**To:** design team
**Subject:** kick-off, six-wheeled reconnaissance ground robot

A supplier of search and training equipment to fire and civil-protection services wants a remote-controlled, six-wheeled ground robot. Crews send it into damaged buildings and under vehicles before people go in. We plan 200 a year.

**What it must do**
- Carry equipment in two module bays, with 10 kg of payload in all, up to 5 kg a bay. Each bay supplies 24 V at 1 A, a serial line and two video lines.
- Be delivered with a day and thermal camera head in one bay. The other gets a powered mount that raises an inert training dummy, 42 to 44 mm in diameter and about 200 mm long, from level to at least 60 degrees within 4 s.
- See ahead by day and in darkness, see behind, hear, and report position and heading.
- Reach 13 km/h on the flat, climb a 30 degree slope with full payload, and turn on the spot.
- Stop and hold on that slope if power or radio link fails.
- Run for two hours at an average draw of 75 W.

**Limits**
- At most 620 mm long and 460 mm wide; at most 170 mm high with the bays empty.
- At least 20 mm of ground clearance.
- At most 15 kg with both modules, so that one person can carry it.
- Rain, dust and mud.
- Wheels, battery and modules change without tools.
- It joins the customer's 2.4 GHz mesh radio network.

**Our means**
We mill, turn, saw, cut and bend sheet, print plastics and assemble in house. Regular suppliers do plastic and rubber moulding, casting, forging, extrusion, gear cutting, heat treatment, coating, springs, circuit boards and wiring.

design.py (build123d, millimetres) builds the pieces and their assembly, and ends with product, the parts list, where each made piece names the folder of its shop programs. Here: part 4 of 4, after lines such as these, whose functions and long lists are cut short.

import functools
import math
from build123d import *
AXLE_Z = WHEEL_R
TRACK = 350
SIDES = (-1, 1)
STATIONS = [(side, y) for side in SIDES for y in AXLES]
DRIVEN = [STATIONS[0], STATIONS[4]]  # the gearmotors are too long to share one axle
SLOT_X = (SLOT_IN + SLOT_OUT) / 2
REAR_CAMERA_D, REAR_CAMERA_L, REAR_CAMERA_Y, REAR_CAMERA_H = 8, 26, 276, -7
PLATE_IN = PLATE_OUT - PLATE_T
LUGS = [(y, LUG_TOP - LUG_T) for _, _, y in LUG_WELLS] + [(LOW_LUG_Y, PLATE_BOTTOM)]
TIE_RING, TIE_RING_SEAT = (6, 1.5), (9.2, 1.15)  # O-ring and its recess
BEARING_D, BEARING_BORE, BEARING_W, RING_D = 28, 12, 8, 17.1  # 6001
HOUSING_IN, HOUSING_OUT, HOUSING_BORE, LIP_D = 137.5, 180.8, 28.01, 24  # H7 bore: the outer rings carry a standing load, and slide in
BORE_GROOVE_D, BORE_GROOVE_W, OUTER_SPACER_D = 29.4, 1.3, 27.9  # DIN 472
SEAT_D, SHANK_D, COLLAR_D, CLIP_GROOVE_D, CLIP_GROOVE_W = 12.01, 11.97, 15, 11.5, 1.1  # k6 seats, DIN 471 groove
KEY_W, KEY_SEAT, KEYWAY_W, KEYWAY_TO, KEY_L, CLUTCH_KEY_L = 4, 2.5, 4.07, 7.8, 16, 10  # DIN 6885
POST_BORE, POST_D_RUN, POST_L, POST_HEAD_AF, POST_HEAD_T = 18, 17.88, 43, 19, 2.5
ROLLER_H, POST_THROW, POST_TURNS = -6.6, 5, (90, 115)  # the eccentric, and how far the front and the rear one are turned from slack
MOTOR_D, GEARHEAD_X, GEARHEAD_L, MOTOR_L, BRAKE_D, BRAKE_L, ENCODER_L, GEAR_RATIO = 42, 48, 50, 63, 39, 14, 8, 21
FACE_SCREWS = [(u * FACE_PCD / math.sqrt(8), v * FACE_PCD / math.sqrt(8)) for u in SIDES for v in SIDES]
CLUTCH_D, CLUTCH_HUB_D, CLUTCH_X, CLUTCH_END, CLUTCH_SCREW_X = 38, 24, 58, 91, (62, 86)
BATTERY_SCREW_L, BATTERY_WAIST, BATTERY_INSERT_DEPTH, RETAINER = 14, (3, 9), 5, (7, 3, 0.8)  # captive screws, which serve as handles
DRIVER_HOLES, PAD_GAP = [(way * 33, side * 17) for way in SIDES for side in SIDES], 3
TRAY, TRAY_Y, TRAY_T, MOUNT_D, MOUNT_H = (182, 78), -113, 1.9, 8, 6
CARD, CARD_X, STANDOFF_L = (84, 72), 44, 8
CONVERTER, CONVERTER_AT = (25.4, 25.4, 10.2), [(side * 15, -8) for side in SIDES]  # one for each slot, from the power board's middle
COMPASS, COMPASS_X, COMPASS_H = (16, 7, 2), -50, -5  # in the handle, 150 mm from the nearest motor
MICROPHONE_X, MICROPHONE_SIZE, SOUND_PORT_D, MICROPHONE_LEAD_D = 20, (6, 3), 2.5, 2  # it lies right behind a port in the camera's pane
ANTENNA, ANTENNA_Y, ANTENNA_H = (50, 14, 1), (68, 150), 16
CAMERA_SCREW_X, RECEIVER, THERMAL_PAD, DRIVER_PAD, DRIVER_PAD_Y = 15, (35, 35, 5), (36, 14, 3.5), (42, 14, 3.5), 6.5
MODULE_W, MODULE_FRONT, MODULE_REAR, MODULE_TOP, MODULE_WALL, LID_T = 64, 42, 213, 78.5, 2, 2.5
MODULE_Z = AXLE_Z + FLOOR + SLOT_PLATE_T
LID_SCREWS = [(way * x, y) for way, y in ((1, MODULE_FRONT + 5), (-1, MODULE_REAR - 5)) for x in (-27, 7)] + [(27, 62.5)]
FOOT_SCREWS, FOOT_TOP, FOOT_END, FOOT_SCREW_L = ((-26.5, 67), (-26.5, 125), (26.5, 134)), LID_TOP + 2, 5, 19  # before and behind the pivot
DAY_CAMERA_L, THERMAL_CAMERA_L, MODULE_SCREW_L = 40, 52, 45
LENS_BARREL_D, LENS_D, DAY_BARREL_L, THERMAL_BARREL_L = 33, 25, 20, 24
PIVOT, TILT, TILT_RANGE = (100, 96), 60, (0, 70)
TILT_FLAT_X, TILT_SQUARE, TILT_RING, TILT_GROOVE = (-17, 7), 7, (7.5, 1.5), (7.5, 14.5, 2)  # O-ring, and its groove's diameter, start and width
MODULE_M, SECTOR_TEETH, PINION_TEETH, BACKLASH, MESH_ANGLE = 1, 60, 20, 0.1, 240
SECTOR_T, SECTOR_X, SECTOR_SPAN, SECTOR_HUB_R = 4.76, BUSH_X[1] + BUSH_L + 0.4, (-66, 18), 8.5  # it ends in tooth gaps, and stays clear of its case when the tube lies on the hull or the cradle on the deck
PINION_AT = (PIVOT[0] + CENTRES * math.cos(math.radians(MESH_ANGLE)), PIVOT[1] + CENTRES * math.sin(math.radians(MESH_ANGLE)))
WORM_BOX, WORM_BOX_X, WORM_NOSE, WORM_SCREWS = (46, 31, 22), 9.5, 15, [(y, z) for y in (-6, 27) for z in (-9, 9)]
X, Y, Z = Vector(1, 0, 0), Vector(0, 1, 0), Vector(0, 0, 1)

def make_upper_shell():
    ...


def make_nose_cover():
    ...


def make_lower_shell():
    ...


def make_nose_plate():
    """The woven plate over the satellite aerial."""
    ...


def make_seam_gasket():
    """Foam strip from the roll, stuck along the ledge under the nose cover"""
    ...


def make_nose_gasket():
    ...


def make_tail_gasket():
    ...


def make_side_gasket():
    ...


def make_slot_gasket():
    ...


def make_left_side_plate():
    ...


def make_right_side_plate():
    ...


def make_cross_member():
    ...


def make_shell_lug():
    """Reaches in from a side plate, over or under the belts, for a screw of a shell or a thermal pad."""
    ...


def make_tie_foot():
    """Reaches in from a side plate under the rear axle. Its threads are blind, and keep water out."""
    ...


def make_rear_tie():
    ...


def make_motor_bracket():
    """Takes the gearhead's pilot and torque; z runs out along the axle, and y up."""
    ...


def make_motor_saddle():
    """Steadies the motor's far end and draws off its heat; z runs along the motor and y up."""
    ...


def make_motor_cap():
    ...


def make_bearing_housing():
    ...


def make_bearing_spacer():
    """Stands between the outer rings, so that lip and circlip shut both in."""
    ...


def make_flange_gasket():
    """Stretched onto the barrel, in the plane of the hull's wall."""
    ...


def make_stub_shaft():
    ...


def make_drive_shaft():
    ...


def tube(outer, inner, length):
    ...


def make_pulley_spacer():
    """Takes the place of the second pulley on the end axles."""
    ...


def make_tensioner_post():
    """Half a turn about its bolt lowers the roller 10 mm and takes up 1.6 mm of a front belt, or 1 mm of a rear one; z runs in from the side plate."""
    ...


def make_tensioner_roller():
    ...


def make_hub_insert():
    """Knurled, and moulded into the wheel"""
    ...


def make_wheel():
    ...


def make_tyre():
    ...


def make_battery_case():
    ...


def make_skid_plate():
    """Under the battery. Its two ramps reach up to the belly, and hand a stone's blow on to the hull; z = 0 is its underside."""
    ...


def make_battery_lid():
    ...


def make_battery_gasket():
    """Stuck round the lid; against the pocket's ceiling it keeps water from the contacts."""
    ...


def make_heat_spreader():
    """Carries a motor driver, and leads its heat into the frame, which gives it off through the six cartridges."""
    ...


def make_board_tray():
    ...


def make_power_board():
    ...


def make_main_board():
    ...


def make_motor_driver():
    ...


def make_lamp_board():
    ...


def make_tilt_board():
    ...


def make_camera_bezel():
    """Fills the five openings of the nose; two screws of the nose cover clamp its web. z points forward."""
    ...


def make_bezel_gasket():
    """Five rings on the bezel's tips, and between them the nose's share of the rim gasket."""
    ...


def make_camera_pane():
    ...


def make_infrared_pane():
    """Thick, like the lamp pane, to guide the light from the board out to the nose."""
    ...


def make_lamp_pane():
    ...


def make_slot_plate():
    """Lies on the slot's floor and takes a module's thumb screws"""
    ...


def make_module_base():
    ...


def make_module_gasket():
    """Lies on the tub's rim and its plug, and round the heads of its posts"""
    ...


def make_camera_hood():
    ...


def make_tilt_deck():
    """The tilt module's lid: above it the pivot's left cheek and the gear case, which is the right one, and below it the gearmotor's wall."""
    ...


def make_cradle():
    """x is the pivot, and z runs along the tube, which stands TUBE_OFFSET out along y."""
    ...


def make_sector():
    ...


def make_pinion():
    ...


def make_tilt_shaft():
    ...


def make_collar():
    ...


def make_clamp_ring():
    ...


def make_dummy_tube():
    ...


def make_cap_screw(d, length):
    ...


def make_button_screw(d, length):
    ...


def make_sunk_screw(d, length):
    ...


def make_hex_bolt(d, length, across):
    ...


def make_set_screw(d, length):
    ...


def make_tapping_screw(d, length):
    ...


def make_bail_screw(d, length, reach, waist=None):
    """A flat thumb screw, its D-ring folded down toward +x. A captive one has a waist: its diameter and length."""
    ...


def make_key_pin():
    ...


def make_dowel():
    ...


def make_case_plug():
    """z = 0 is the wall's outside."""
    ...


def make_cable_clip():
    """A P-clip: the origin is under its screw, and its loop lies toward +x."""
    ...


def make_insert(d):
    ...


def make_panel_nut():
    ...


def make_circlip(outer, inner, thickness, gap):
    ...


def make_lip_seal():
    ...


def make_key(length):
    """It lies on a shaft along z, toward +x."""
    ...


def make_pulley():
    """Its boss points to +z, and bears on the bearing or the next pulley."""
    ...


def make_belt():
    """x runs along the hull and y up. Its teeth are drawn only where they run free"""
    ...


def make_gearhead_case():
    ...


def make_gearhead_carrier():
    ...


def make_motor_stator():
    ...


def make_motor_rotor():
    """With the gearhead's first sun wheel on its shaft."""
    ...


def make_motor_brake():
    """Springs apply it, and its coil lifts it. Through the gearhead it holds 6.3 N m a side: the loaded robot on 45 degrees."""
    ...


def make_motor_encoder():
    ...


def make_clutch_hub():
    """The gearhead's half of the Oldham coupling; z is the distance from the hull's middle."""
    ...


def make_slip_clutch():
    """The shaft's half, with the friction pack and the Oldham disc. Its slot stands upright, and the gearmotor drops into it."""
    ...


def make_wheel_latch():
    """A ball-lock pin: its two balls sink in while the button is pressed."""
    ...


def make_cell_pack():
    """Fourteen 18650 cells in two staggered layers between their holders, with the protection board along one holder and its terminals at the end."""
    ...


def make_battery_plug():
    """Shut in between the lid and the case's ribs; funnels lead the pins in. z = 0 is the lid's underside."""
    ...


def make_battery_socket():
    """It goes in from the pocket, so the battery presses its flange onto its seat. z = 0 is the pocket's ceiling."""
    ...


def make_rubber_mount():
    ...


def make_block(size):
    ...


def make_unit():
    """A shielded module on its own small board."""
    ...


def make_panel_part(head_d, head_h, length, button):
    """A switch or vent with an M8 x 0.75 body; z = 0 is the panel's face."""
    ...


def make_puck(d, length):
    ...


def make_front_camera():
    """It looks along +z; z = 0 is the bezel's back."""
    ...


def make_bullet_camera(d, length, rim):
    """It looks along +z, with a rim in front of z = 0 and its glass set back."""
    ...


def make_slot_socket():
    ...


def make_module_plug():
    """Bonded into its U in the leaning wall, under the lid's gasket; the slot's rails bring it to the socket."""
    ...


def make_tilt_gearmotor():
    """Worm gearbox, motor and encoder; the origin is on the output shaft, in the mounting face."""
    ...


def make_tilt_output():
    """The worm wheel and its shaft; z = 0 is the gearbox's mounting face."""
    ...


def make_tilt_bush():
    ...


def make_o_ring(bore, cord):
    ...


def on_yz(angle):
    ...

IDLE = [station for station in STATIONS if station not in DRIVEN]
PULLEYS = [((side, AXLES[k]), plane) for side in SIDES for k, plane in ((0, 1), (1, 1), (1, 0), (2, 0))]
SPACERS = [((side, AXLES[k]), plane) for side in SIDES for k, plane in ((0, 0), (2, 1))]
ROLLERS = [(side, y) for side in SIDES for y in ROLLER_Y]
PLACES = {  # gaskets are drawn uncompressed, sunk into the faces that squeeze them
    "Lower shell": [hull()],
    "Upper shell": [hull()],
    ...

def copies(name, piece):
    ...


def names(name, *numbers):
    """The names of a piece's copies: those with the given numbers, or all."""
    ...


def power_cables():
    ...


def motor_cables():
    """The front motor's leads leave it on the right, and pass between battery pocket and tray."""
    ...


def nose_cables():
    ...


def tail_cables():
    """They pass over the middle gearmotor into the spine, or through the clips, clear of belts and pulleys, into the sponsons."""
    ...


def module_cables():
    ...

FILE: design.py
# Rails
#   Battery: the 7S2P pack, 25.2 V, 31 A at most, through its plug, socket and a red and a black wire to the power board's 40 A fuse. The pack's own protection trips at 50 A.
#   Drive: 25.2 V, 27 A. Each driver draws 13.5 A at most, and holds its motor's three measured phase currents to 23 A; it cuts back when the motor's or its own thermistor reads hot.
#     The power board switches the rail on only while the main board's controller holds its line up. The watchdog resets a hung controller, which drops the line.
#     If the pack takes no charge and the rail passes 31 V, the drivers stop regenerating and let the brakes fall.
#   Electronics: 25.2 V, 3 A, or 4.1 A at an empty pack's 17.5 V, through the main switch's transistor and a 6.3 A fuse, for the 5 V converter and, through a 2.5 A fuse each on the power board, the two bay converters.
#   24 V, 1 A a slot: from its bay converter, by way of the main board.
#   5 V, 3 A: from the power board's converter, for main board, processor, radio, cameras, lamps, receiver and compass. 3.3 V, 0.6 A: made on the main board.
#   Each motor driver makes its own 5 V, and the tilt board its own 3.3 V, 0.5 A, for controller and sensors.
# Loads and inputs
#   Left side's motor (front axle): right motor driver, by three black wires; its Hall sensors, encoder and thermistor: the same driver, by a grey lead; its brake, 24 V 0.25 A: that driver's brake output, by a grey pair.
#   Right side's motor (middle axle): left motor driver, likewise. Each driver has a serial lead from the main board.
#   The brakes' coils hang on the drive rail, so whatever cuts it (main switch, a stop over the radio, watchdog, fuse or pack) lets their springs apply them.
#     A driver also lets its brake fall 50 ms after its last command, so that a rolling motor can't keep it lifted.
#     The main board stops commanding after 0.5 s without a valid radio message.
#   Main switch: the power board, by a grey pair. Off, it takes the main board's supply, and so cuts the drives as well; so does a stop over the radio.
#   Front and rear camera, microphone, satellite receiver, compass, both lamp boards, processor, radio and both slot sockets: the main board, a lead each.
#   Antennas: the radio, by coaxial leads. Day and thermal camera: their module's plug. Tilt motor and its encoder: the tilt board, fed from its module's plug.
# The leads of switch, antennas and receiver are 150 mm longer than drawn, so that the covers can be laid aside; their loops and ties are left out
CABLES = power_cables() + motor_cables() + nose_cables() + tail_cables() + module_cables()


# ================================================================ Bodies, joins and order of assembly

WHEEL_NAMES = [f"{side} {place} wheel" for side in ("left", "right") for place in ("front", "middle", "rear")]
ROLLER_NAMES = [f"{side} {place} roller" for side in ("left", "right") for place in ("front", "rear")]
ROTOR_NAMES = ["left rotor", "right rotor"]
DRIVEN_NAMES = [WHEEL_NAMES[STATIONS.index(station)] for station in DRIVEN]
BELT_RUNS = [(1, 0, 1, 2, 1), (2, 1, 3, 4, 2), (3, 4, 6, 5, 3), (5, 4, 7, 8, 4)]  # driven and driving wheel, driving and driven pulley, belt


def shaft_name(station):
    return f"Drive shaft-{DRIVEN.index(station) + 1}" if station in DRIVEN else f"Stub shaft-{IDLE.index(station) + 1}"


def stack(station):
    """What is slid onto a shaft's inner end, from the bearing on: each with its key, if it has one."""
    pulleys = [(plane, f"Pulley-{n}", f"Pulley key-{n}") for n, (where, plane) in enumerate(PULLEYS, 1) if where == station]
    spacers = [(plane, f"Pulley spacer-{n}", None) for n, (where, plane) in enumerate(SPACERS, 1) if where == station]
    return [entry[1:] for entry in sorted(pulleys + spacers)]


def wheel_body(n, station):
    body = [shaft_name(station), *names("Bearing inner ring", 2 * n - 1, 2 * n), *(name for pair in stack(station) for name in pair if name)]
    body += [f"{name}-{n}" for name in ("Shaft circlip", "Wheel", "Tyre", "Hub insert", "Wheel latch")]
    if station in DRIVEN:
        k = DRIVEN.index(station) + 1
        body += [f"Clutch key-{k}", f"Slip clutch-{k}", f"Clutch hub-{k}", f"Gearhead carrier-{k}", *names("Clutch screw", 2 * k - 1, 2 * k)]
    return body


def wheel_joins(n, station):
    joins = [[ring, shaft_name(station), "press"] for ring in names("Bearing inner ring", 2 * n - 1, 2 * n)]
    joins += [[f"Lip seal-{n}", f"Bearing housing-{n}", "press"], [f"Flange gasket-{n}", f"Bearing housing-{n}", "glue"]]
    joins += [[f"Bore circlip-{n}", f"Bearing housing-{n}", "snap"], [f"Shaft circlip-{n}", shaft_name(station), "snap"], [f"Wheel latch-{n}", shaft_name(station), "snap"]]
    return joins + [[f"Wheel-{n}", f"Hub insert-{n}", "overmould"], [f"Tyre-{n}", f"Wheel-{n}", "glue"]]


def put(what, way=None, travel=60):
    """A step that brings a piece's copies, or the copies listed, from a direction."""
    step = {"put": names(what) if isinstance(what, str) else what}
    return {**step, "from": list(way), "travel": travel} if way else step


def fit(name, *numbers, travel=30):
    """Steps that bring screws and the like along their own axes."""
    ways = {}
    for copy in names(name, *numbers):
        way = Plane(PLACES[name][int(copy.rpartition("-")[2]) - 1]).z_dir
        ways.setdefault(tuple(round(v, 4) for v in way), []).append(copy)
    return [put(group, way, travel) for way, group in ways.items()]


def group(name, steps, way=None, travel=80, path=None):
    """Steps that are done aside, and the step that brings the result."""
    return [{"group": name, "steps": steps}, {"put": [f"@{name}"], "path": path} if path else put([f"@{name}"], way, travel)]


def cartridge_steps(n, station):
    """The bearings are pressed onto the shaft by their inner rings, and the spindle then slides into its housing."""
    out = X * station[0]
    inner, outer = ([f"Bearing inner ring-{k}", f"Bearing outer ring-{k}"] for k in (2 * n - 1, 2 * n))
    spindle = [put([shaft_name(station)]), put(inner, -out, 75), put([f"Bearing spacer-{n}"], out, 60), put(outer, out, 75)]
    steps = [put([f"Bearing housing-{n}"]), *group(f"spindle {n}", spindle, out, 110), put([f"Bore circlip-{n}"], out, 40), put([f"Lip seal-{n}"], out, 40)]
    first, key = stack(station)[0]
    steps += [put([first], -out, 60)] * (key is None) + [put([key], Z, 15) for _, key in stack(station) if key] + [put([f"Flange gasket-{n}"], -out, 80)]
    return group(f"cartridge {n}", steps, out, 80)


def belt_steps(k, side):
    """Each belt is laid round its two loose pulleys, and the three slide onto the shafts together; then the tensioners go in."""
    inward, steps = X * -side, []
    for n in (2 * k, 2 * k - 1):
        steps += group(f"belt {n}", [put(names("Pulley", 2 * n - 1, 2 * n)), {**put([f"Belt-{n}"]), "in_place": "wound"}], inward, 66 if n == 2 * k else 43)
    steps += [put([f"Pulley spacer-{2 * k}"], inward, 30), put(names("Shaft circlip", 3 * k - 2, 3 * k - 1, 3 * k), inward, 20)]
    for n in (2 * k - 1, 2 * k):
        steps += group(f"tensioner {n}", [put([f"Tensioner post-{n}"]), put([f"Tensioner roller-{n}"], -inward, 50)], inward, 50)
    return steps + fit("Tensioner screw", 2 * k - 1, 2 * k, travel=55) + [put([f"Clutch key-{k}"], Z, 15), put([f"Slip clutch-{k}"], inward, 20), *fit("Clutch screw", 2 * k)]


def gearmotor_steps(k, station):
    out = X * station[0]
    unit = [f"{name}-{k}" for name in ("Gearhead case", "Gearhead carrier", "Motor stator", "Motor rotor", "Motor brake", "Motor encoder")]
    steps = [put(unit), put([f"Motor bracket-{k}"], out, 25), *fit("Gearhead screw", *range(4 * k - 3, 4 * k + 1)), put([f"Clutch hub-{k}"], out, 20), *fit("Clutch screw", 2 * k - 1)]
    return group(f"gearmotor {k}", steps, Z, 60)


def wheel_steps(n, station):
    out = X * station[0]
    return group(f"wheel {n}", [put([f"Hub insert-{n}"]), put([f"Wheel-{n}"], out, 50), put([f"Tyre-{n}"], -out, 55)], out, 60) + fit("Wheel latch", n, travel=20)


def frame_steps():
    """The whole running gear is built on the bench, and lowered into the shell."""
    dowels, lugs = len(PLACES["Frame dowel"]) // 2, len(LUGS)
    plates = [[put([f"{name} side plate-1"]), put(names("Frame dowel", *range(k * dowels + 1, (k + 1) * dowels + 1)), X * side, 12), put([*names("Shell lug", *range(k * lugs + 1, (k + 1) * lugs + 1)), f"Tie foot-{k + 1}"], X * -side, 20)]
              for k, (name, side) in enumerate(zip(("Left", "Right"), SIDES))]
    steps = [*plates[0], put("Cross member", X, 20), *group("right plate", plates[1], X, 20), *fit("Frame screw"), *fit("Tie foot screw"), put("Bracket dowel", -Z, 12), *fit("Thermal pad", travel=10)]
    for n, station in enumerate(STATIONS, 1):
        steps += cartridge_steps(n, station)
    steps += fit("Flange screw")
    for k, side in enumerate(SIDES, 1):
        steps += belt_steps(k, side)
    steps += [put("Motor saddle", Z)]
    for k, station in enumerate(DRIVEN, 1):
        steps += gearmotor_steps(k, station)
    steps += [*fit("Saddle screw"), put("Motor cap", Z, 30), *fit("Cap screw"), put("Heat spreader", -Z, 20), *fit("Spreader screw")]
    steps += [*fit("Driver pad"), *fit("Driver spacer"), *fit("Motor driver", travel=50), *fit("Driver screw")]
    return group("frame", steps, Z, 90)


def module_steps(n, lid, last):
    screws = range(len(LID_SCREWS) * (n - 1) + 1, len(LID_SCREWS) * n + 1)
    steps = [put([f"Module base-{n}"]), put([f"Module plug-{n}"], Z, 40), *fit("Module gasket", n), *group(f"lid {n}", lid, Z, 50), *fit("Lid screw", *screws, travel=12), *last]
    return group(f"module {n}", steps, path=[[0, 6.5, 0], [0, 0, 90]]) + [{"put": names("Module screw", 2 * n - 1), "path": [[0, 0, 80], [0, -80, 0]]}, *fit("Module screw", 2 * n, travel=80)]


def order():
    along = on_yz(180 - TILT)
    bezel = [put("Camera bezel"), *fit("Microphone"), *fit("Camera pane"), *fit("Infrared pane"), *fit("Lamp pane"), *fit("Bezel gasket"), put("Front camera", Y, 20), put("Lamp board", Y, 20), *fit("Bezel screw")]
    battery = [put("Battery case"), *fit("Skid insert"), *fit("Battery vent", travel=10), put("Cell pack", Z), *group("battery top", [put("Battery lid"), put("Battery plug", -Z, 15)], Z, 20), *fit("Battery gasket")]
    battery += [put("Skid plate", -Z, 15), *fit("Skid screw"), *fit("Battery screw", travel=15), *fit("Screw retainer", travel=10)]
    cameras = [put("Camera hood"), *fit("Day camera", travel=60), *fit("Thermal camera", travel=60)]
    dummy = [put("Collar"), *group("dummy body", [put("Dummy tube"), put("Tube ring", -along, 35)], along, 35), *fit("Tube screw")]
    cradle = [put("Cradle"), *group("dummy", dummy, along, 15), put("Clamp ring", along, 220), *fit("Ring screw", travel=15)]
    drive = [put(["Tilt gearmotor-1", "Tilt output-1"], -X, 25), *fit("Gearmotor screw"), put("Sector", on_yz(MESH_ANGLE + 60), 45), put("Pinion", X, 20), *fit("Pinion screw")]
    tilt = [put("Tilt deck"), *(put([f"Tilt bush-{n}"], X * -side, 12) for n, side in enumerate(SIDES, 1)), *drive, put("Tilt board", -Z, 30), *fit("Tilt board screw")]
    pivot = [*fit("Foot screw", 2, 3, 4), *group("cradle", cradle, Z, 50), *group("tilt shaft", [put("Tilt shaft"), put("Tilt ring", X, 15)], -X, 70)]
    pivot += [*fit("Sector washer", travel=10), *fit("Sector screw", travel=15), *fit("Case plug", travel=10), *fit("Cradle screw", travel=12)]
    steps = [put("Lower shell"), *fit("Shell insert"), *fit("Small insert"), *fit("Battery insert"), *fit("Pressure vent"), *fit("Panel nut", 2), put("Battery socket", -Z, 55), *fit("Socket screw")]
    steps += [put("Compass", Z, 20), *fit("Rear camera", travel=35), *(step for n in (1, 2) for step in group(f"slot {n}", [put([f"Slot plate-{n}"]), *fit("Key pin", n)], Z, 50))]
    steps += [*fit("Slot screw"), *fit("Slot socket", travel=50), *fit("Tie ring"), *frame_steps(), *fit("Belly screw"), put("Rear tie", -Z, 20), *fit("Tie screw"), *fit("Slot tie screw")]
    steps += [{"put": ["Radio-1", "Processor-1"], "path": [[0, 0, 2], [0, -52.5, 0], [0, 0, 70]]}, *fit("Unit screw"), *fit("Cable clip"), *fit("Clip screw")]
    steps += [*group("bezel", bezel, Z, 40), *fit("Rubber mount")]
    steps += [*group("tray", [put("Board tray"), put("Standoff", -Z, 12)], Z, 30), *fit("Tray screw"), *fit("Main board"), *group("power supply", [put("Power board"), *fit("Bay converter", travel=15)], Z, 30), *fit("Board screw")]
    steps += [put(name, Z, 40) for name in ("Nose gasket", "Side gasket", "Tail gasket", "Slot gasket")]
    steps += group("top", [put("Upper shell"), *fit("Main switch"), *fit("Panel nut", 1), *fit("Radio antenna", travel=10), put("Seam gasket", Z, 50)], Z, 60)
    steps += [*fit("Shell screw", travel=50), *fit("Edge screw"), *fit("Deck screw", travel=40), *fit("Ear screw")]
    steps += group("nose", [put("Nose cover"), *fit("Nose insert"), put("Satellite receiver", -Z, 40), *fit("Nose plate"), *fit("Nose plate screw")], Z, 50)
    steps += [*fit("Cover screw", travel=50), *module_steps(1, cameras, fit("Foot screw", 1)), *module_steps(2, tilt, pivot)]
    for n, station in enumerate(STATIONS, 1):
        steps += wheel_steps(n, station)
    return steps + group("battery", battery, -Z, 55)


def made(name, material, finish):
    return {name: {"folder": name.lower().replace(" ", "_"), "material": material, "finish": finish}}


def thread(d, pitch, start, end, male=False):
    return {"male": male, "d": d, "pitch": pitch, "from": list(start), "to": list(end)}


if __name__ == "__main__":
    assembly = Compound(children=[
        *copies("Lower shell", make_lower_shell()),  # Lower shell
        *copies("Upper shell", make_upper_shell()),  # Upper shell
        *copies("Nose cover", make_nose_cover()),  # Nose cover
        *copies("Nose plate", make_nose_plate()),  # Nose plate
        *copies("Nose insert", make_insert(4)),  # Nose insert
        *copies("Seam gasket", make_seam_gasket()),  # Seam gasket
        *copies("Satellite receiver", make_block(RECEIVER)),  # Satellite receiver
        *copies("Compass", make_block(COMPASS)),  # Compass
        *copies("Nose plate screw", make_button_screw(4, 8)),  # Nose plate screw
        *copies("Nose gasket", make_nose_gasket()),  # Nose gasket
        *copies("Tail gasket", make_tail_gasket()),  # Tail gasket
        *copies("Slot gasket", make_slot_gasket()),  # Slot gasket
        *copies("Side gasket", make_side_gasket()),  # Side gasket
        *copies("Shell insert", make_insert(4)),  # Shell insert
        *copies("Small insert", make_insert(3)),  # Small insert
        *copies("Battery insert", make_insert(4)),  # Battery insert
        *copies("Cover screw", make_cap_screw(4, 10)),  # Cover screw
        *copies("Shell screw", make_cap_screw(4, 10)),  # Shell screw
        *copies("Edge screw", make_cap_screw(2.5, 10)),  # Edge screw
        *copies("Deck screw", make_button_screw(3, 35)),  # Deck screw
        *copies("Ear screw", make_button_screw(3, 25)),  # Ear screw
        *copies("Left side plate", make_left_side_plate()),  # Left side plate
        *copies("Right side plate", make_right_side_plate()),  # Right side plate
        *copies("Cross member", make_cross_member()),  # Cross member
        *copies("Shell lug", make_shell_lug()),  # Shell lug
        *copies("Cable clip", make_cable_clip()),  # Cable clip
        *copies("Clip screw", make_button_screw(4, 8)),  # Clip screw
        *copies("Frame screw", make_sunk_screw(3, 12)),  # Frame screw
        *copies("Frame dowel", make_dowel()),  # Frame dowel
        *copies("Tie foot", make_tie_foot()),  # Tie foot
        *copies("Tie foot screw", make_sunk_screw(4, 16)),  # Tie foot screw
        *copies("Tie ring", make_o_ring(*TIE_RING)),  # Tie ring
        *copies("Rear tie", make_rear_tie()),  # Rear tie
        *copies("Tie screw", make_sunk_screw(5, 16)),  # Tie screw
        *copies("Slot tie screw", make_sunk_screw(4, 14)),  # Slot tie screw
        *copies("Belly screw", make_cap_screw(4, 8)),  # Belly screw
        *copies("Motor bracket", make_motor_bracket()),  # Motor bracket
        *copies("Bracket dowel", make_dowel()),  # Bracket dowel
        *copies("Gearhead screw", make_sunk_screw(4, 16)),  # Gearhead screw
        *copies("Motor saddle", make_motor_saddle()),  # Motor saddle
        *copies("Motor cap", make_motor_cap()),  # Motor cap
        *copies("Saddle screw", make_sunk_screw(4, 12)),  # Saddle screw
        *copies("Cap screw", make_cap_screw(4, 25)),  # Cap screw
        *copies("Tensioner post", make_tensioner_post()),  # Tensioner post
        *copies("Tensioner roller", make_tensioner_roller()),  # Tensioner roller
        *copies("Tensioner screw", make_hex_bolt(4, 50, 7)),  # Tensioner screw
        *copies("Bearing housing", make_bearing_housing()),  # Bearing housing
        *copies("Flange gasket", make_flange_gasket()),  # Flange gasket
        *copies("Flange screw", make_cap_screw(4, 12)),  # Flange screw
        *copies("Bearing outer ring", tube(BEARING_D, RING_D + 0.6, BEARING_W)),  # Bearing outer ring
        *copies("Bearing inner ring", tube(RING_D, BEARING_BORE, BEARING_W)),  # Bearing inner ring
        *copies("Bore circlip", make_circlip(BORE_GROOVE_D, LIP_D, 1.2, 6)),  # Bore circlip
        *copies("Bearing spacer", make_bearing_spacer()),  # Bearing spacer
        *copies("Lip seal", make_lip_seal()),  # Lip seal
        *copies("Drive shaft", make_drive_shaft()),  # Drive shaft
        *copies("Stub shaft", make_stub_shaft()),  # Stub shaft
        *copies("Pulley", make_pulley()),  # Pulley
        *copies("Pulley key", make_key(KEY_L)),  # Pulley key
        *copies("Pulley spacer", make_pulley_spacer()),  # Pulley spacer
        *copies("Shaft circlip", make_circlip(16, CLIP_GROOVE_D, 1, 2)),  # Shaft circlip
        *copies("Belt", make_belt()),  # Belt
        *copies("Clutch key", make_key(CLUTCH_KEY_L)),  # Clutch key
        *copies("Slip clutch", make_slip_clutch()),  # Slip clutch
        *copies("Clutch hub", make_clutch_hub()),  # Clutch hub
        *copies("Clutch screw", make_set_screw(4, 4)),  # Clutch screw
        *copies("Gearhead case", make_gearhead_case()),  # Gearhead case
        *copies("Gearhead carrier", make_gearhead_carrier()),  # Gearhead carrier
        *copies("Motor stator", make_motor_stator()),  # Motor stator
        *copies("Motor rotor", make_motor_rotor()),  # Motor rotor
        *copies("Motor brake", make_motor_brake()),  # Motor brake
        *copies("Motor encoder", make_motor_encoder()),  # Motor encoder
        *copies("Wheel", make_wheel()),  # Wheel
        *copies("Tyre", make_tyre()),  # Tyre
        *copies("Hub insert", make_hub_insert()),  # Hub insert
        *copies("Wheel latch", make_wheel_latch()),  # Wheel latch
        *copies("Battery case", make_battery_case()),  # Battery case
        *copies("Battery lid", make_battery_lid()),  # Battery lid
        *copies("Battery gasket", make_battery_gasket()),  # Battery gasket
        *copies("Cell pack", make_cell_pack()),  # Cell pack
        *copies("Battery vent", make_puck(8, 0.3)),  # Battery vent
        *copies("Skid insert", make_insert(3)),  # Skid insert
        *copies("Skid plate", make_skid_plate()),  # Skid plate
        *copies("Skid screw", make_sunk_screw(3, 8)),  # Skid screw
        *copies("Battery plug", make_battery_plug()),  # Battery plug
        *copies("Battery socket", make_battery_socket()),  # Battery socket
        *copies("Socket screw", make_sunk_screw(3, 6)),  # Socket screw
        *copies("Battery screw", make_bail_screw(4, BATTERY_SCREW_L, 10, BATTERY_WAIST)),  # Battery screw
        *copies("Screw retainer", tube(*RETAINER)),  # Screw retainer
        *copies("Heat spreader", make_heat_spreader()),  # Heat spreader
        *copies("Spreader screw", make_sunk_screw(4, 10)),  # Spreader screw
        *copies("Thermal pad", make_block(THERMAL_PAD)),  # Thermal pad
        *copies("Driver pad", make_block(DRIVER_PAD)),  # Driver pad
        *copies("Driver spacer", tube(5.5, 3.2, PAD_GAP)),  # Driver spacer
        *copies("Motor driver", make_motor_driver()),  # Motor driver
        *copies("Driver screw", make_button_screw(3, 8)),  # Driver screw
        *copies("Rubber mount", make_rubber_mount()),  # Rubber mount
        *copies("Board tray", make_board_tray()),  # Board tray
        *copies("Tray screw", make_button_screw(3, 6)),  # Tray screw
        *copies("Standoff", tube(4.2, 3, STANDOFF_L)),  # Standoff
        *copies("Main board", make_main_board()),  # Main board
        *copies("Power board", make_power_board()),  # Power board
        *copies("Bay converter", make_block(CONVERTER)),  # Bay converter
        *copies("Board screw", make_button_screw(3, 6)),  # Board screw
        *copies("Radio", make_unit()),  # Radio
        *copies("Processor", make_unit()),  # Processor
        *copies("Unit screw", make_tapping_screw(2.9, 9.5)),  # Unit screw
        *copies("Radio antenna", make_block(ANTENNA)),  # Radio antenna
        *copies("Main switch", make_panel_part(11, 2.5, 16, 1.5)),  # Main switch
        *copies("Pressure vent", make_panel_part(12, 3.5, 9, 0.5)),  # Pressure vent
        *copies("Panel nut", make_panel_nut()),  # Panel nut
        *copies("Microphone", make_puck(*MICROPHONE_SIZE)),  # Microphone
        *copies("Rear camera", make_bullet_camera(REAR_CAMERA_D, REAR_CAMERA_L, -0.3)),  # Rear camera
        *copies("Camera bezel", make_camera_bezel()),  # Camera bezel
        *copies("Bezel gasket", make_bezel_gasket()),  # Bezel gasket
        *copies("Camera pane", make_camera_pane()),  # Camera pane
        *copies("Infrared pane", make_infrared_pane()),  # Infrared pane
        *copies("Lamp pane", make_lamp_pane()),  # Lamp pane
        *copies("Front camera", make_front_camera()),  # Front camera
        *copies("Lamp board", make_lamp_board()),  # Lamp board
        *copies("Bezel screw", make_tapping_screw(2.2, 6.5)),  # Bezel screw
        *copies("Slot plate", make_slot_plate()),  # Slot plate
        *copies("Key pin", make_key_pin()),  # Key pin
        *copies("Slot screw", make_button_screw(4, 8)),  # Slot screw
        *copies("Slot socket", make_slot_socket()),  # Slot socket
        *copies("Module base", make_module_base()),  # Module base
        *copies("Module gasket", make_module_gasket()),  # Module gasket
        *copies("Module plug", make_module_plug()),  # Module plug
        *copies("Lid screw", make_tapping_screw(2.9, 9.5)),  # Lid screw
        *copies("Foot screw", make_tapping_screw(3.5, FOOT_SCREW_L)),  # Foot screw
        *copies("Module screw", make_bail_screw(5, MODULE_SCREW_L, 26)),  # Module screw
        *copies("Camera hood", make_camera_hood()),  # Camera hood
        *copies("Day camera", make_bullet_camera(LENS_D, DAY_CAMERA_L, 1.5)),  # Day camera
        *copies("Thermal camera", make_bullet_camera(LENS_D, THERMAL_CAMERA_L, 1.5)),  # Thermal camera
        *copies("Tilt deck", make_tilt_deck()),  # Tilt deck
        *copies("Tilt gearmotor", make_tilt_gearmotor()),  # Tilt gearmotor
        *copies("Tilt output", make_tilt_output()),  # Tilt output
        *copies("Gearmotor screw", make_button_screw(3, 8)),  # Gearmotor screw
        *copies("Pinion", make_pinion()),  # Pinion
        *copies("Pinion screw", make_set_screw(3, 4)),  # Pinion screw
        *copies("Tilt board", make_tilt_board()),  # Tilt board
        *copies("Tilt board screw", make_tapping_screw(2.2, 6.5)),  # Tilt board screw
        *copies("Tilt bush", make_tilt_bush()),  # Tilt bush
        *copies("Tilt shaft", make_tilt_shaft()),  # Tilt shaft
        *copies("Tilt ring", make_o_ring(*TILT_RING)),  # Tilt ring
        *copies("Case plug", make_case_plug()),  # Case plug
        *copies("Sector", make_sector()),  # Sector
        *copies("Sector washer", tube(9, 4.3, 0.8)),  # Sector washer
        *copies("Sector screw", make_button_screw(4, 6)),  # Sector screw
        *copies("Cradle", make_cradle()),  # Cradle

        *copies("Cradle screw", make_set_screw(4, 4)),  # Cradle screw
        *copies("Collar", make_collar()),  # Collar
        *copies("Clamp ring", make_clamp_ring()),  # Clamp ring
        *copies("Ring screw", make_cap_screw(2.5, 12)),  # Ring screw
        *copies("Dummy tube", make_dummy_tube()),  # Dummy tube
        *copies("Tube ring", make_o_ring(38, 3)),  # Tube ring
        *copies("Tube screw", make_cap_screw(6, 20)),  # Tube screw
    ])

    SHELL, BLACK, ALUMINIUM = "#363a3c plastic", "#1c1d1e plastic", "aluminium 6061-T6"
    GEARMOTOR = "brushless motor 42 mm, 24 V 350 W 11200 rpm 0.3 N m, with 21:1 planetary gearhead, spring-applied brake 0.3 N m, Hall sensors, thermistor and magnetic encoder"
    WORM = "self-locking worm gear motor 24 V 6 W, 12 rpm 1.2 N m, IP65, with a 2 N m slip clutch and an absolute encoder on its output"
    FOAM, SEALING = ("foam", "black rubber"), "sealing screw with an O-ring under its head"  # the foam is closed-cell EPDM
    product = {
        "name": "Six-wheeled reconnaissance robot",
        "yearly": 200,
        "pieces": {
            **made("Lower shell", "PA6-GF30", SHELL), **made("Upper shell", "PA6-GF30", SHELL), **made("Nose cover", "PA6-GF30", SHELL),
            **made("Nose plate", "phenolic laminate", "#858480 plastic"),
            **made("Nose gasket", *FOAM), **made("Tail gasket", *FOAM), **made("Slot gasket", *FOAM), **made("Side gasket", *FOAM),
            **made("Flange gasket", *FOAM), **made("Module gasket", *FOAM), **made("Bezel gasket", *FOAM), **made("Battery gasket", *FOAM),
            **made("Left side plate", ALUMINIUM, "aluminium"), **made("Right side plate", ALUMINIUM, "aluminium"), **made("Cross member", ALUMINIUM, "aluminium"),
            **made("Shell lug", ALUMINIUM, "aluminium"), **made("Motor saddle", ALUMINIUM, "aluminium"), **made("Motor cap", ALUMINIUM, "aluminium"),
            **made("Tensioner post", ALUMINIUM, "black anodised"), **made("Tensioner roller", "acetal (POM)", "white plastic"),
            **made("Bearing housing", ALUMINIUM, "black anodised"), **made("Drive shaft", "stainless steel 420", "stainless steel"), **made("Stub shaft", "stainless steel 420", "stainless steel"),
            **made("Pulley spacer", ALUMINIUM, "aluminium"), **made("Bearing spacer", ALUMINIUM, "aluminium"), **made("Motor bracket", ALUMINIUM, "aluminium"),
            **made("Tie foot", ALUMINIUM, "aluminium"), **made("Rear tie", ALUMINIUM, "black anodised"), **made("Skid plate", "aluminium 5052-H32", "black anodised"),
            **made("Wheel", "PA6-GF30", BLACK), **made("Tyre", "rubber NR", "black rubber"), **made("Hub insert", ALUMINIUM, "black anodised"),
            **made("Battery case", "PA6-GF30 V0", BLACK), **made("Battery lid", "PA12", BLACK), **made("Heat spreader", ALUMINIUM, "aluminium"), **made("Board tray", "aluminium 5052-H32", "aluminium"),
            **made("Motor driver", "FR4", "green"), **made("Main board", "FR4", "green"), **made("Power board", "FR4", "green"), **made("Lamp board", "FR4", "green"), **made("Tilt board", "FR4", "green"),
            **made("Camera bezel", "PA12", BLACK), **made("Camera pane", "PC", "clear"), **made("Infrared pane", "acrylic", "clear"), **made("Lamp pane", "acrylic", "clear"),
            **made("Slot plate", ALUMINIUM, "black anodised"), **made("Module base", "PA6-GF30", BLACK), **made("Camera hood", "PA12", "#2a2c2d plastic"),
            **made("Tilt deck", "PA12", BLACK), **made("Cradle", ALUMINIUM, "black anodised"), **made("Sector", "stainless steel 304", "stainless steel"), **made("Pinion", "brass C360", "brass"),
            **made("Tilt shaft", "stainless steel 303", "stainless steel"), **made("Collar", ALUMINIUM, "#b4c0cc anodised"), **made("Clamp ring", ALUMINIUM, "black anodised"),
            **made("Dummy tube", "acetal (POM)", "#8d9296 plastic"),
            # Machine screws and set screws have a locking patch, but for the thumb screws; those that bear on plastic get 0.6 N m from M4 up, 0.3 at M3 and 0.15 at M2.5
            "Nose plate screw": {"bought": "ISO7380 M4x8", "finish": "stainless steel"},
            "Nose insert": {"bought": "INSERT M4x8"},
            "Seam gasket": {"bought": "self-adhesive closed-cell EPDM foam strip 6 x 2", "material": "foam", "finish": "black rubber"},
            "Shell insert": {"bought": "INSERT M4x8"},
            "Small insert": {"bought": "INSERT M3x5"},
            "Battery insert": {"bought": "INSERT M4x8"},
            "Cover screw": {"bought": f"ISO4762 M4x10 {SEALING}", "finish": "blackened steel"},
            "Shell screw": {"bought": f"ISO4762 M4x10 {SEALING}", "finish": "blackened steel"},
            "Edge screw": {"bought": f"ISO4762 M2.5x10 {SEALING}", "finish": "blackened steel"},
            "Deck screw": {"bought": f"ISO7380 M3x35 {SEALING}", "finish": "stainless steel"},
            "Ear screw": {"bought": "ISO7380 M3x25", "finish": "stainless steel"},
            "Frame screw": {"bought": "ISO10642 M3x12"},
            "Frame dowel": {"bought": "half-length grooved pin ISO 8745 3 x 10", "material": "stainless steel 303", "finish": "stainless steel"},
            "Bracket dowel": {"bought": "half-length grooved pin ISO 8745 3 x 10", "material": "stainless steel 303", "finish": "stainless steel"},
            "Key pin": {"bought": "dowel pin ISO 2338 5 m6 x 14", "material": "stainless steel 303", "finish": "stainless steel"},
            "Tie foot screw": {"bought": "ISO10642 M4x16"},
            "Tie screw": {"bought": "ISO10642 M5x16", "finish": "stainless steel"},
            "Slot tie screw": {"bought": "ISO10642 M4x14", "finish": "stainless steel"},
            "Tie ring": {"bought": "ORING 6x1.5"},
            "Gearhead screw": {"bought": "ISO10642 M4x16"},
            "Skid insert": {"bought": "INSERT M3x5"},
            "Skid screw": {"bought": "ISO10642 M3x8", "finish": "stainless steel"},
            "Socket screw": {"bought": "ISO10642 M3x6", "finish": "stainless steel"},
            "Belly screw": {"bought": f"ISO4762 M4x8 {SEALING}", "finish": "stainless steel"},
            "Saddle screw": {"bought": "ISO10642 M4x12"},
            "Cap screw": {"bought": "ISO4762 M4x25"},
            "Tensioner screw": {"bought": "ISO4017 M4x50"},
            "Clip screw": {"bought": "ISO7380 M4x8"},
            "Cable clip": {"bought": "nylon P-clip for a 3.8 mm cable and an M4 screw", "material": "PA6", "finish": "black plastic"},
            "Flange screw": {"bought": f"ISO4762 M4x12 {SEALING}", "finish": "stainless steel"},
            "Clutch screw": {"bought": "ISO4026 M4x4"},
            "Spreader screw": {"bought": "ISO10642 M4x10"},
            "Driver screw": {"bought": "ISO7380 M3x8"},
            "Tray screw": {"bought": "ISO7380 M3x6"},
            "Board screw": {"bought": "ISO7380 M3x6"},
            "Standoff": {"bought": "STANDOFF M3x8"},
            "Unit screw": {"bought": "TAPPING 2.9x9.5"},
            "Panel nut": {"bought": "ISO4035 M8x0.75"},
            "Bezel screw": {"bought": "TAPPING 2.2x6.5"},
            "Slot screw": {"bought": "ISO7380 M4x8", "finish": "stainless steel"},
            "Lid screw": {"bought": "TAPPING 2.9x9.5", "finish": "blackened steel"},
            "Foot screw": {"bought": "TAPPING 3.5x19", "finish": "blackened steel"},
            "Sector screw": {"bought": "ISO7380 M4x6", "finish": "stainless steel"},
            "Sector washer": {"bought": "ISO7089 M4", "finish": "stainless steel"},
            "Cradle screw": {"bought": "ISO4026 M4x4"},
            "Gearmotor screw": {"bought": "ISO7380 M3x8"},
            "Pinion screw": {"bought": "ISO4026 M3x4"},
            "Tilt board screw": {"bought": "TAPPING 2.2x6.5"},
            "Tilt ring": {"bought": "ORING 7.5x1.5"},
            "Case plug": {"bought": "push-in sealing plug for a 10 mm hole", "material": "rubber EPDM", "finish": "black rubber"},
            "Ring screw": {"bought": "ISO4762 M2.5x12", "finish": "stainless steel"},
            "Tube ring": {"bought": "ORING 38x3"},
            "Tube screw": {"bought": "ISO4762 M6x20"},
            "Bearing outer ring": {"bought": "BEARING 6001 2RS C3"},
            "Bearing inner ring": {"bought": "BEARING 6001 2RS C3"},
            "Bore circlip": {"bought": "circlip DIN 472 28 x 1.2", "material": "spring steel", "finish": "blackened steel", "flexible": True},
            "Shaft circlip": {"bought": "circlip DIN 471 12 x 1", "material": "spring steel", "finish": "blackened steel", "flexible": True},
            "Lip seal": {"bought": "radial shaft seal DIN 3760 AS 12 x 30 x 5", "material": "rubber NBR", "finish": "black rubber", "grams": 6},
            "Pulley key": {"bought": "parallel key DIN 6885 A 4 x 4 x 16", "material": "steel C45", "finish": "steel"},
            "Clutch key": {"bought": "parallel key DIN 6885 A 4 x 4 x 10", "material": "steel C45", "finish": "steel"},
            "Pulley": {"bought": "toothed pulley AT5, 20 teeth, for a 16 mm belt, two flanges, 12 H7 keyed bore", "material": ALUMINIUM, "finish": "aluminium"},
            "Belt": {"bought": "toothed belt 16 AT5/500, polyurethane with steel cords, 44 N a tooth and centimetre", "material": "TPU", "finish": "grey rubber", "grams": 29},
            "Slip clutch": {"bought": "friction slip hub 9 N m with an Oldham disc for 1 mm of offset, 12 mm keyed bore", "material": "steel C45", "finish": "blackened steel", "grams": 105,
                            "threads": [thread(4, 0.7, (CLUTCH_HUB_D / 2, 0, CLUTCH_SCREW_X[1]), (KEYWAY_TO, 0, CLUTCH_SCREW_X[1]))]},
            "Clutch hub": {"bought": "Oldham coupling hub 38 mm, 12 mm keyed bore", "material": "aluminium 7075-T6", "finish": "aluminium",
                           "threads": [thread(4, 0.7, (CLUTCH_HUB_D / 2, 0, CLUTCH_SCREW_X[0]), (KEYWAY_TO, 0, CLUTCH_SCREW_X[0]))]},
            "Gearhead case": {"bought": GEARMOTOR, "material": "steel C45", "finish": "steel", "grams": 200, "threads": [thread(4, 0.7, (x, y, GEARHEAD_L), (x, y, GEARHEAD_L - 8)) for x, y in FACE_SCREWS]},
            "Gearhead carrier": {"bought": GEARMOTOR, "material": "steel C45", "finish": "steel", "grams": 150},
            "Motor stator": {"bought": GEARMOTOR, "material": "steel C45", "finish": "black paint", "grams": 330},
            "Motor brake": {"bought": GEARMOTOR, "material": "steel C45", "finish": "zinc steel", "grams": 80},
            "Motor rotor": {"bought": GEARMOTOR, "material": "steel C45", "finish": "steel", "grams": 110},
            "Motor encoder": {"bought": GEARMOTOR, "material": "PBT-GF30", "finish": "black plastic", "grams": 15},
            "Wheel latch": {"bought": "push-button ball-lock pin 5 x 8", "material": "stainless steel 304", "finish": "blackened steel", "grams": 7},
            "Cell pack": {"bought": "lithium-ion pack 7S2P 25.2 V 6 Ah, 50 A peak, with protection board and thermistor", "material": "mild steel S235", "finish": "blue plastic", "grams": 720},
            "Battery plug": {"bought": "blind-mating battery plug, 2 poles, 60 A", "material": "PBT-GF30 V0", "finish": "yellow plastic", "grams": 9},
            "Battery socket": {"bought": "blind-mating battery socket, 2 poles, 60 A, sealed flange, pins floating by 0.8 mm", "material": "PBT-GF30 V0", "finish": "yellow plastic", "grams": 9},
            "Battery screw": {"bought": "captive thumb screw M4 x 14 with a folding D-ring", "material": "stainless steel 303", "finish": "blackened steel", "threads": [thread(4, 0.7, (0, 0, -BATTERY_WAIST[1]), (0, 0, -BATTERY_SCREW_L), True)]},
            "Screw retainer": {"bought": "push-on retaining washer for a captive M4 screw", "material": "PA6", "finish": "white plastic", "flexible": True},
            "Battery vent": {"bought": "self-adhesive membrane vent on a polyester backing, 8 mm, IP67", "material": "PET", "finish": "white plastic"},
            "Module screw": {"bought": "thumb screw M5 x 45 with a long folding D-ring", "material": "stainless steel 303", "finish": "stainless steel", "threads": [thread(5, 0.8, (0, 0, 12 - MODULE_SCREW_L), (0, 0, -MODULE_SCREW_L), True)]},
            "Thermal pad": {"bought": "self-adhesive thermal gap pad 3.5 mm, 5 W/mK", "material": "silicone", "finish": "grey rubber"},
            "Driver pad": {"bought": "self-adhesive thermal gap pad 3.5 mm, 5 W/mK", "material": "silicone", "finish": "grey rubber"},
            "Driver spacer": {"bought": "round spacer 3.2 x 5.5 x 3", "material": "PA6", "finish": "white plastic"},
            "Rubber mount": {"bought": "rubber-metal mount 8 x 6, M3 stud and M3 nut", "material": "rubber NR", "finish": "black rubber", "grams": 2,
                             "threads": [thread(3, 0.5, (0, 0, 0), (0, 0, -4.5), True), thread(3, 0.5, (0, 0, MOUNT_H), (0, 0, 1))]},
            "Radio": {"bought": "2.4 GHz mesh radio module, 5 V 4 W, Ethernet", "material": "aluminium 5052-H32", "finish": "aluminium", "grams": 35},
            "Processor": {"bought": "Linux processor module with video inputs and Ethernet switch, 5 V 4 W", "material": "aluminium 5052-H32", "finish": "aluminium", "grams": 40},
            "Radio antenna": {"bought": "adhesive 2.4 GHz antenna with coaxial lead", "material": "PC", "finish": "black plastic", "grams": 2},
            "Satellite receiver": {"bought": "satellite receiver with patch antenna and ground plane, 5 V 0.3 W", "material": "PC", "finish": "beige plastic", "grams": 22},
            "Compass": {"bought": "three-axis compass module, 5 V 0.02 W", "material": "PC", "finish": "black plastic", "grams": 1},
            "Bay converter": {"bought": "encapsulated 24 V 1.25 A converter, 9 to 36 V in, 25.4 x 25.4 x 10.2", "material": "aluminium 6061-T6", "finish": "black paint", "grams": 20},
            "Main switch": {"bought": "sealed latching push switch, 8 mm, IP67, 30 V 0.5 A", "material": "stainless steel 303", "finish": "blackened steel", "grams": 6, "threads": [thread(8, 0.75, (0, 0, 0), (0, 0, -12), True)]},
            "Pressure vent": {"bought": "membrane vent M8 x 0.75, IP67", "material": "PA6", "finish": "black plastic", "threads": [thread(8, 0.75, (0, 0, 0), (0, 0, -9), True)]},
            "Microphone": {"bought": "waterproof electret microphone, 6 mm", "material": "aluminium 5052-H32", "finish": "aluminium", "grams": 0.3},
            "Front camera": {"bought": "board camera with 110 degree lens, 5 V 1 W", "material": "ABS", "finish": "black plastic", "grams": 12},
            "Rear camera": {"bought": "sealed bullet camera, 8 mm, 5 V 0.5 W", "material": "aluminium 6061-T6", "finish": "black paint", "grams": 4},
            "Day camera": {"bought": "sealed bullet camera, 25 mm, 24 V 2 W", "material": "aluminium 6061-T6", "finish": "black paint", "grams": 55},
            "Thermal camera": {"bought": "sealed uncooled thermal camera, 25 mm, 24 V 1.5 W", "material": "aluminium 6061-T6", "finish": "black paint", "grams": 70},
            "Slot socket": {"bought": "sealed slide-in socket, 8 poles, 2 A", "material": "PBT-GF30 V0", "finish": "black plastic"},
            "Module plug": {"bought": "sealed slide-in plug, 8 poles, 2 A", "material": "PBT-GF30 V0", "finish": "black plastic"},
            "Tilt gearmotor": {"bought": WORM, "material": "zinc", "finish": "zinc steel", "grams": 150, "threads": [thread(3, 0.5, (0, y, z), (-6, y, z)) for y, z in WORM_SCREWS]},
            "Tilt output": {"bought": WORM, "material": "steel C45", "finish": "steel", "grams": 15},
            "Tilt bush": {"bought": "flanged polymer plain bearing 10 x 12 x 10", "material": "acetal (POM)", "finish": "grey plastic"},
        },
        "bodies": {
            "hull": ["Lower shell-1"],
            **{name: wheel_body(n, station) for n, (name, station) in enumerate(zip(WHEEL_NAMES, STATIONS), 1)},
            **{name: [f"Motor rotor-{n}"] for n, name in enumerate(ROTOR_NAMES, 1)},
            **{name: [f"Tensioner roller-{n}"] for n, name in enumerate(ROLLER_NAMES, 1)},
            "tube": [copy for name in ("Cradle", "Cradle screw", "Tilt shaft", "Tilt ring", "Sector", "Sector washer", "Sector screw", "Collar", "Clamp ring", "Ring screw", "Dummy tube", "Tube ring", "Tube screw") for copy in names(name)],
            "tilt pinion": ["Pinion-1", "Pinion screw-1", "Tilt output-1"],
        },
        "joins": [
            *(join for n, station in enumerate(STATIONS, 1) for join in wheel_joins(n, station)),  # a wheel latch locks by its balls, and lets go only by its button
            *([copy, "Lower shell-1", "press"] for name in ("Shell insert", "Small insert", "Battery insert") for copy in names(name)),  # all inserts are knurled and melted in
            *([copy, "Nose cover-1", "press"] for copy in names("Nose insert")),
            *([copy, "Board tray-1", "press"] for copy in names("Standoff")),  # self-clinching
            *([copy, "Tilt deck-1", "press"] for copy in names("Tilt bush")),
            *([copy, "Battery case-1", "press"] for copy in names("Skid insert")),
            *([copy, ("Left side plate-1", "Right side plate-1")[2 * k >= len(PLACES["Frame dowel"])], "press"] for k, copy in enumerate(names("Frame dowel"))),
            *([copy, f"Cross member-{k // 2 + 1}", "press"] for k, copy in enumerate(names("Bracket dowel"))),
            *([f"{a}-{k}", f"{b}-{k}", how] for k in (1, 2) for a, b, how in (("Motor cap", "Motor stator", "clamp"), ("Key pin", "Slot plate", "press"), ("Module plug", "Module base", "glue"), ("Driver pad", "Heat spreader", "glue"))),
            *([copy, "Camera bezel-1", "glue"] for name in ("Camera pane", "Infrared pane", "Lamp pane", "Microphone") for copy in names(name)),
            *([copy, "Upper shell-1", "glue"] for copy in names("Radio antenna")),
            *([copy, "Power board-1", "glue"] for copy in names("Bay converter")),  # soldered
            *([copy, "Lower shell-1", "glue"] for copy in ("Rear camera-1", "Compass-1", *names("Slot socket"))),
            *([pad, base, "glue"] for pad, base in zip(names("Thermal pad"), names("Shell lug", len(LUGS), 2 * len(LUGS)))),
            *([copy, "Lower shell-1", "glue"] for name in ("Nose gasket", "Side gasket", "Tail gasket", "Slot gasket") for copy in names(name)),
            *([copy, "Camera hood-1", "glue"] for copy in ("Day camera-1", "Thermal camera-1")),
            ["Satellite receiver-1", "Nose cover-1", "glue"],
            ["Seam gasket-1", "Upper shell-1", "glue"],
            ["Battery gasket-1", "Battery lid-1", "glue"],
            ["Cell pack-1", "Battery case-1", "glue"],
            ["Battery lid-1", "Battery case-1", "glue"],
            ["Battery plug-1", "Battery lid-1", "glue"],
            ["Battery vent-1", "Battery case-1", "glue"],
            ["Case plug-1", "Tilt deck-1", "press"],
        ],
        "joints": [
            *({"name": name, "type": "hinge", "on": "hull", "moves": name, "at": [side * TRACK / 2, y, AXLE_Z], "axis": [1, 0, 0]} for name, (side, y) in zip(WHEEL_NAMES, STATIONS)),
            *({"name": name, "type": "hinge", "on": "hull", "moves": name, "at": [-side * MOTOR_L / 2, y, AXLE_Z], "axis": [1, 0, 0]} for name, (side, y) in zip(ROTOR_NAMES, DRIVEN)),
            *({"name": name, "type": "hinge", "on": "hull", "moves": name, "at": [side * (PLATE_IN - POST_L / 2), y, AXLE_Z + ROLLER_H], "axis": [1, 0, 0]} for name, (side, y) in zip(ROLLER_NAMES, ROLLERS)),
            {"name": "tilt", "type": "hinge", "on": "hull", "moves": "tube", "at": [SLOT_X, *PIVOT], "axis": [-1, 0, 0], "range": [angle - TILT for angle in TILT_RANGE]},
            {"name": "tilt pinion", "type": "hinge", "on": "hull", "moves": "tilt pinion", "at": [SLOT_X + SECTOR_X, *PINION_AT], "axis": [-1, 0, 0]},
        ],
        "couples": [
            *({"follows": WHEEL_NAMES[a], "drive": WHEEL_NAMES[b], "between": names("Pulley", q, p), "belt": f"Belt-{belt}"} for a, b, p, q, belt in BELT_RUNS),
            *({"follows": ROLLER_NAMES[belt - 1], "drive": WHEEL_NAMES[b], "between": [f"Tensioner roller-{belt}", f"Pulley-{p}"], "belt": f"Belt-{belt}"} for _, b, p, _, belt in BELT_RUNS),
            *({"follows": rotor, "drive": wheel, "ratio": GEAR_RATIO, "between": [f"Motor rotor-{k}", f"Gearhead carrier-{k}"], "unit": True} for k, (rotor, wheel) in enumerate(zip(ROTOR_NAMES, DRIVEN_NAMES), 1)),
            {"follows": "tilt pinion", "drive": "tilt", "ratio": -SECTOR_TEETH / PINION_TEETH, "between": ["Pinion-1", "Sector-1"]},
        ],
        "drives": [
            *({"joint": wheel, "by": [f"Motor stator-{k}", f"Motor rotor-{k}"], "rated": 5, "peak": 8, "speed": 3200, "brake": True} for k, wheel in enumerate(DRIVEN_NAMES, 1)),
            {"joint": "tilt", "by": ["Tilt gearmotor-1", "Tilt output-1"], "rated": 3, "peak": 5, "speed": 24, "brake": True},  # the worm holds it, and there is no other brake
        ],
        "rolls": {"along": [0, -1, 0], "wheels": [[name, f"Tyre-{n}"] for n, name in enumerate(WHEEL_NAMES, 1)]},
        "tools": [{"on": f"Slot plate-{n}", "at": [side * SLOT_X, (MODULE_FRONT + MODULE_REAR) / 2, MODULE_Z], "payload_kg": 5} for n, side in enumerate(SIDES, 1)],
        "carries": [{"on": names("Slot plate"), "newtons": 98}],
        "cables": CABLES,
        "order": order(),
        "show": [
            {"move": {"roll": 450}, "seconds": 2},
            {"move": {"tilt": -TILT}, "seconds": 1.5},
            {"move": {"roll": 0}, "seconds": 2},
            {"move": {"tilt": TILT_RANGE[1] - TILT}, "seconds": 1.5},
        ],
        "spec": {"grams": 12400, "size": [416, 555, None], "volts": 25.2, "watts": 75, "run_hours": 2},
    }
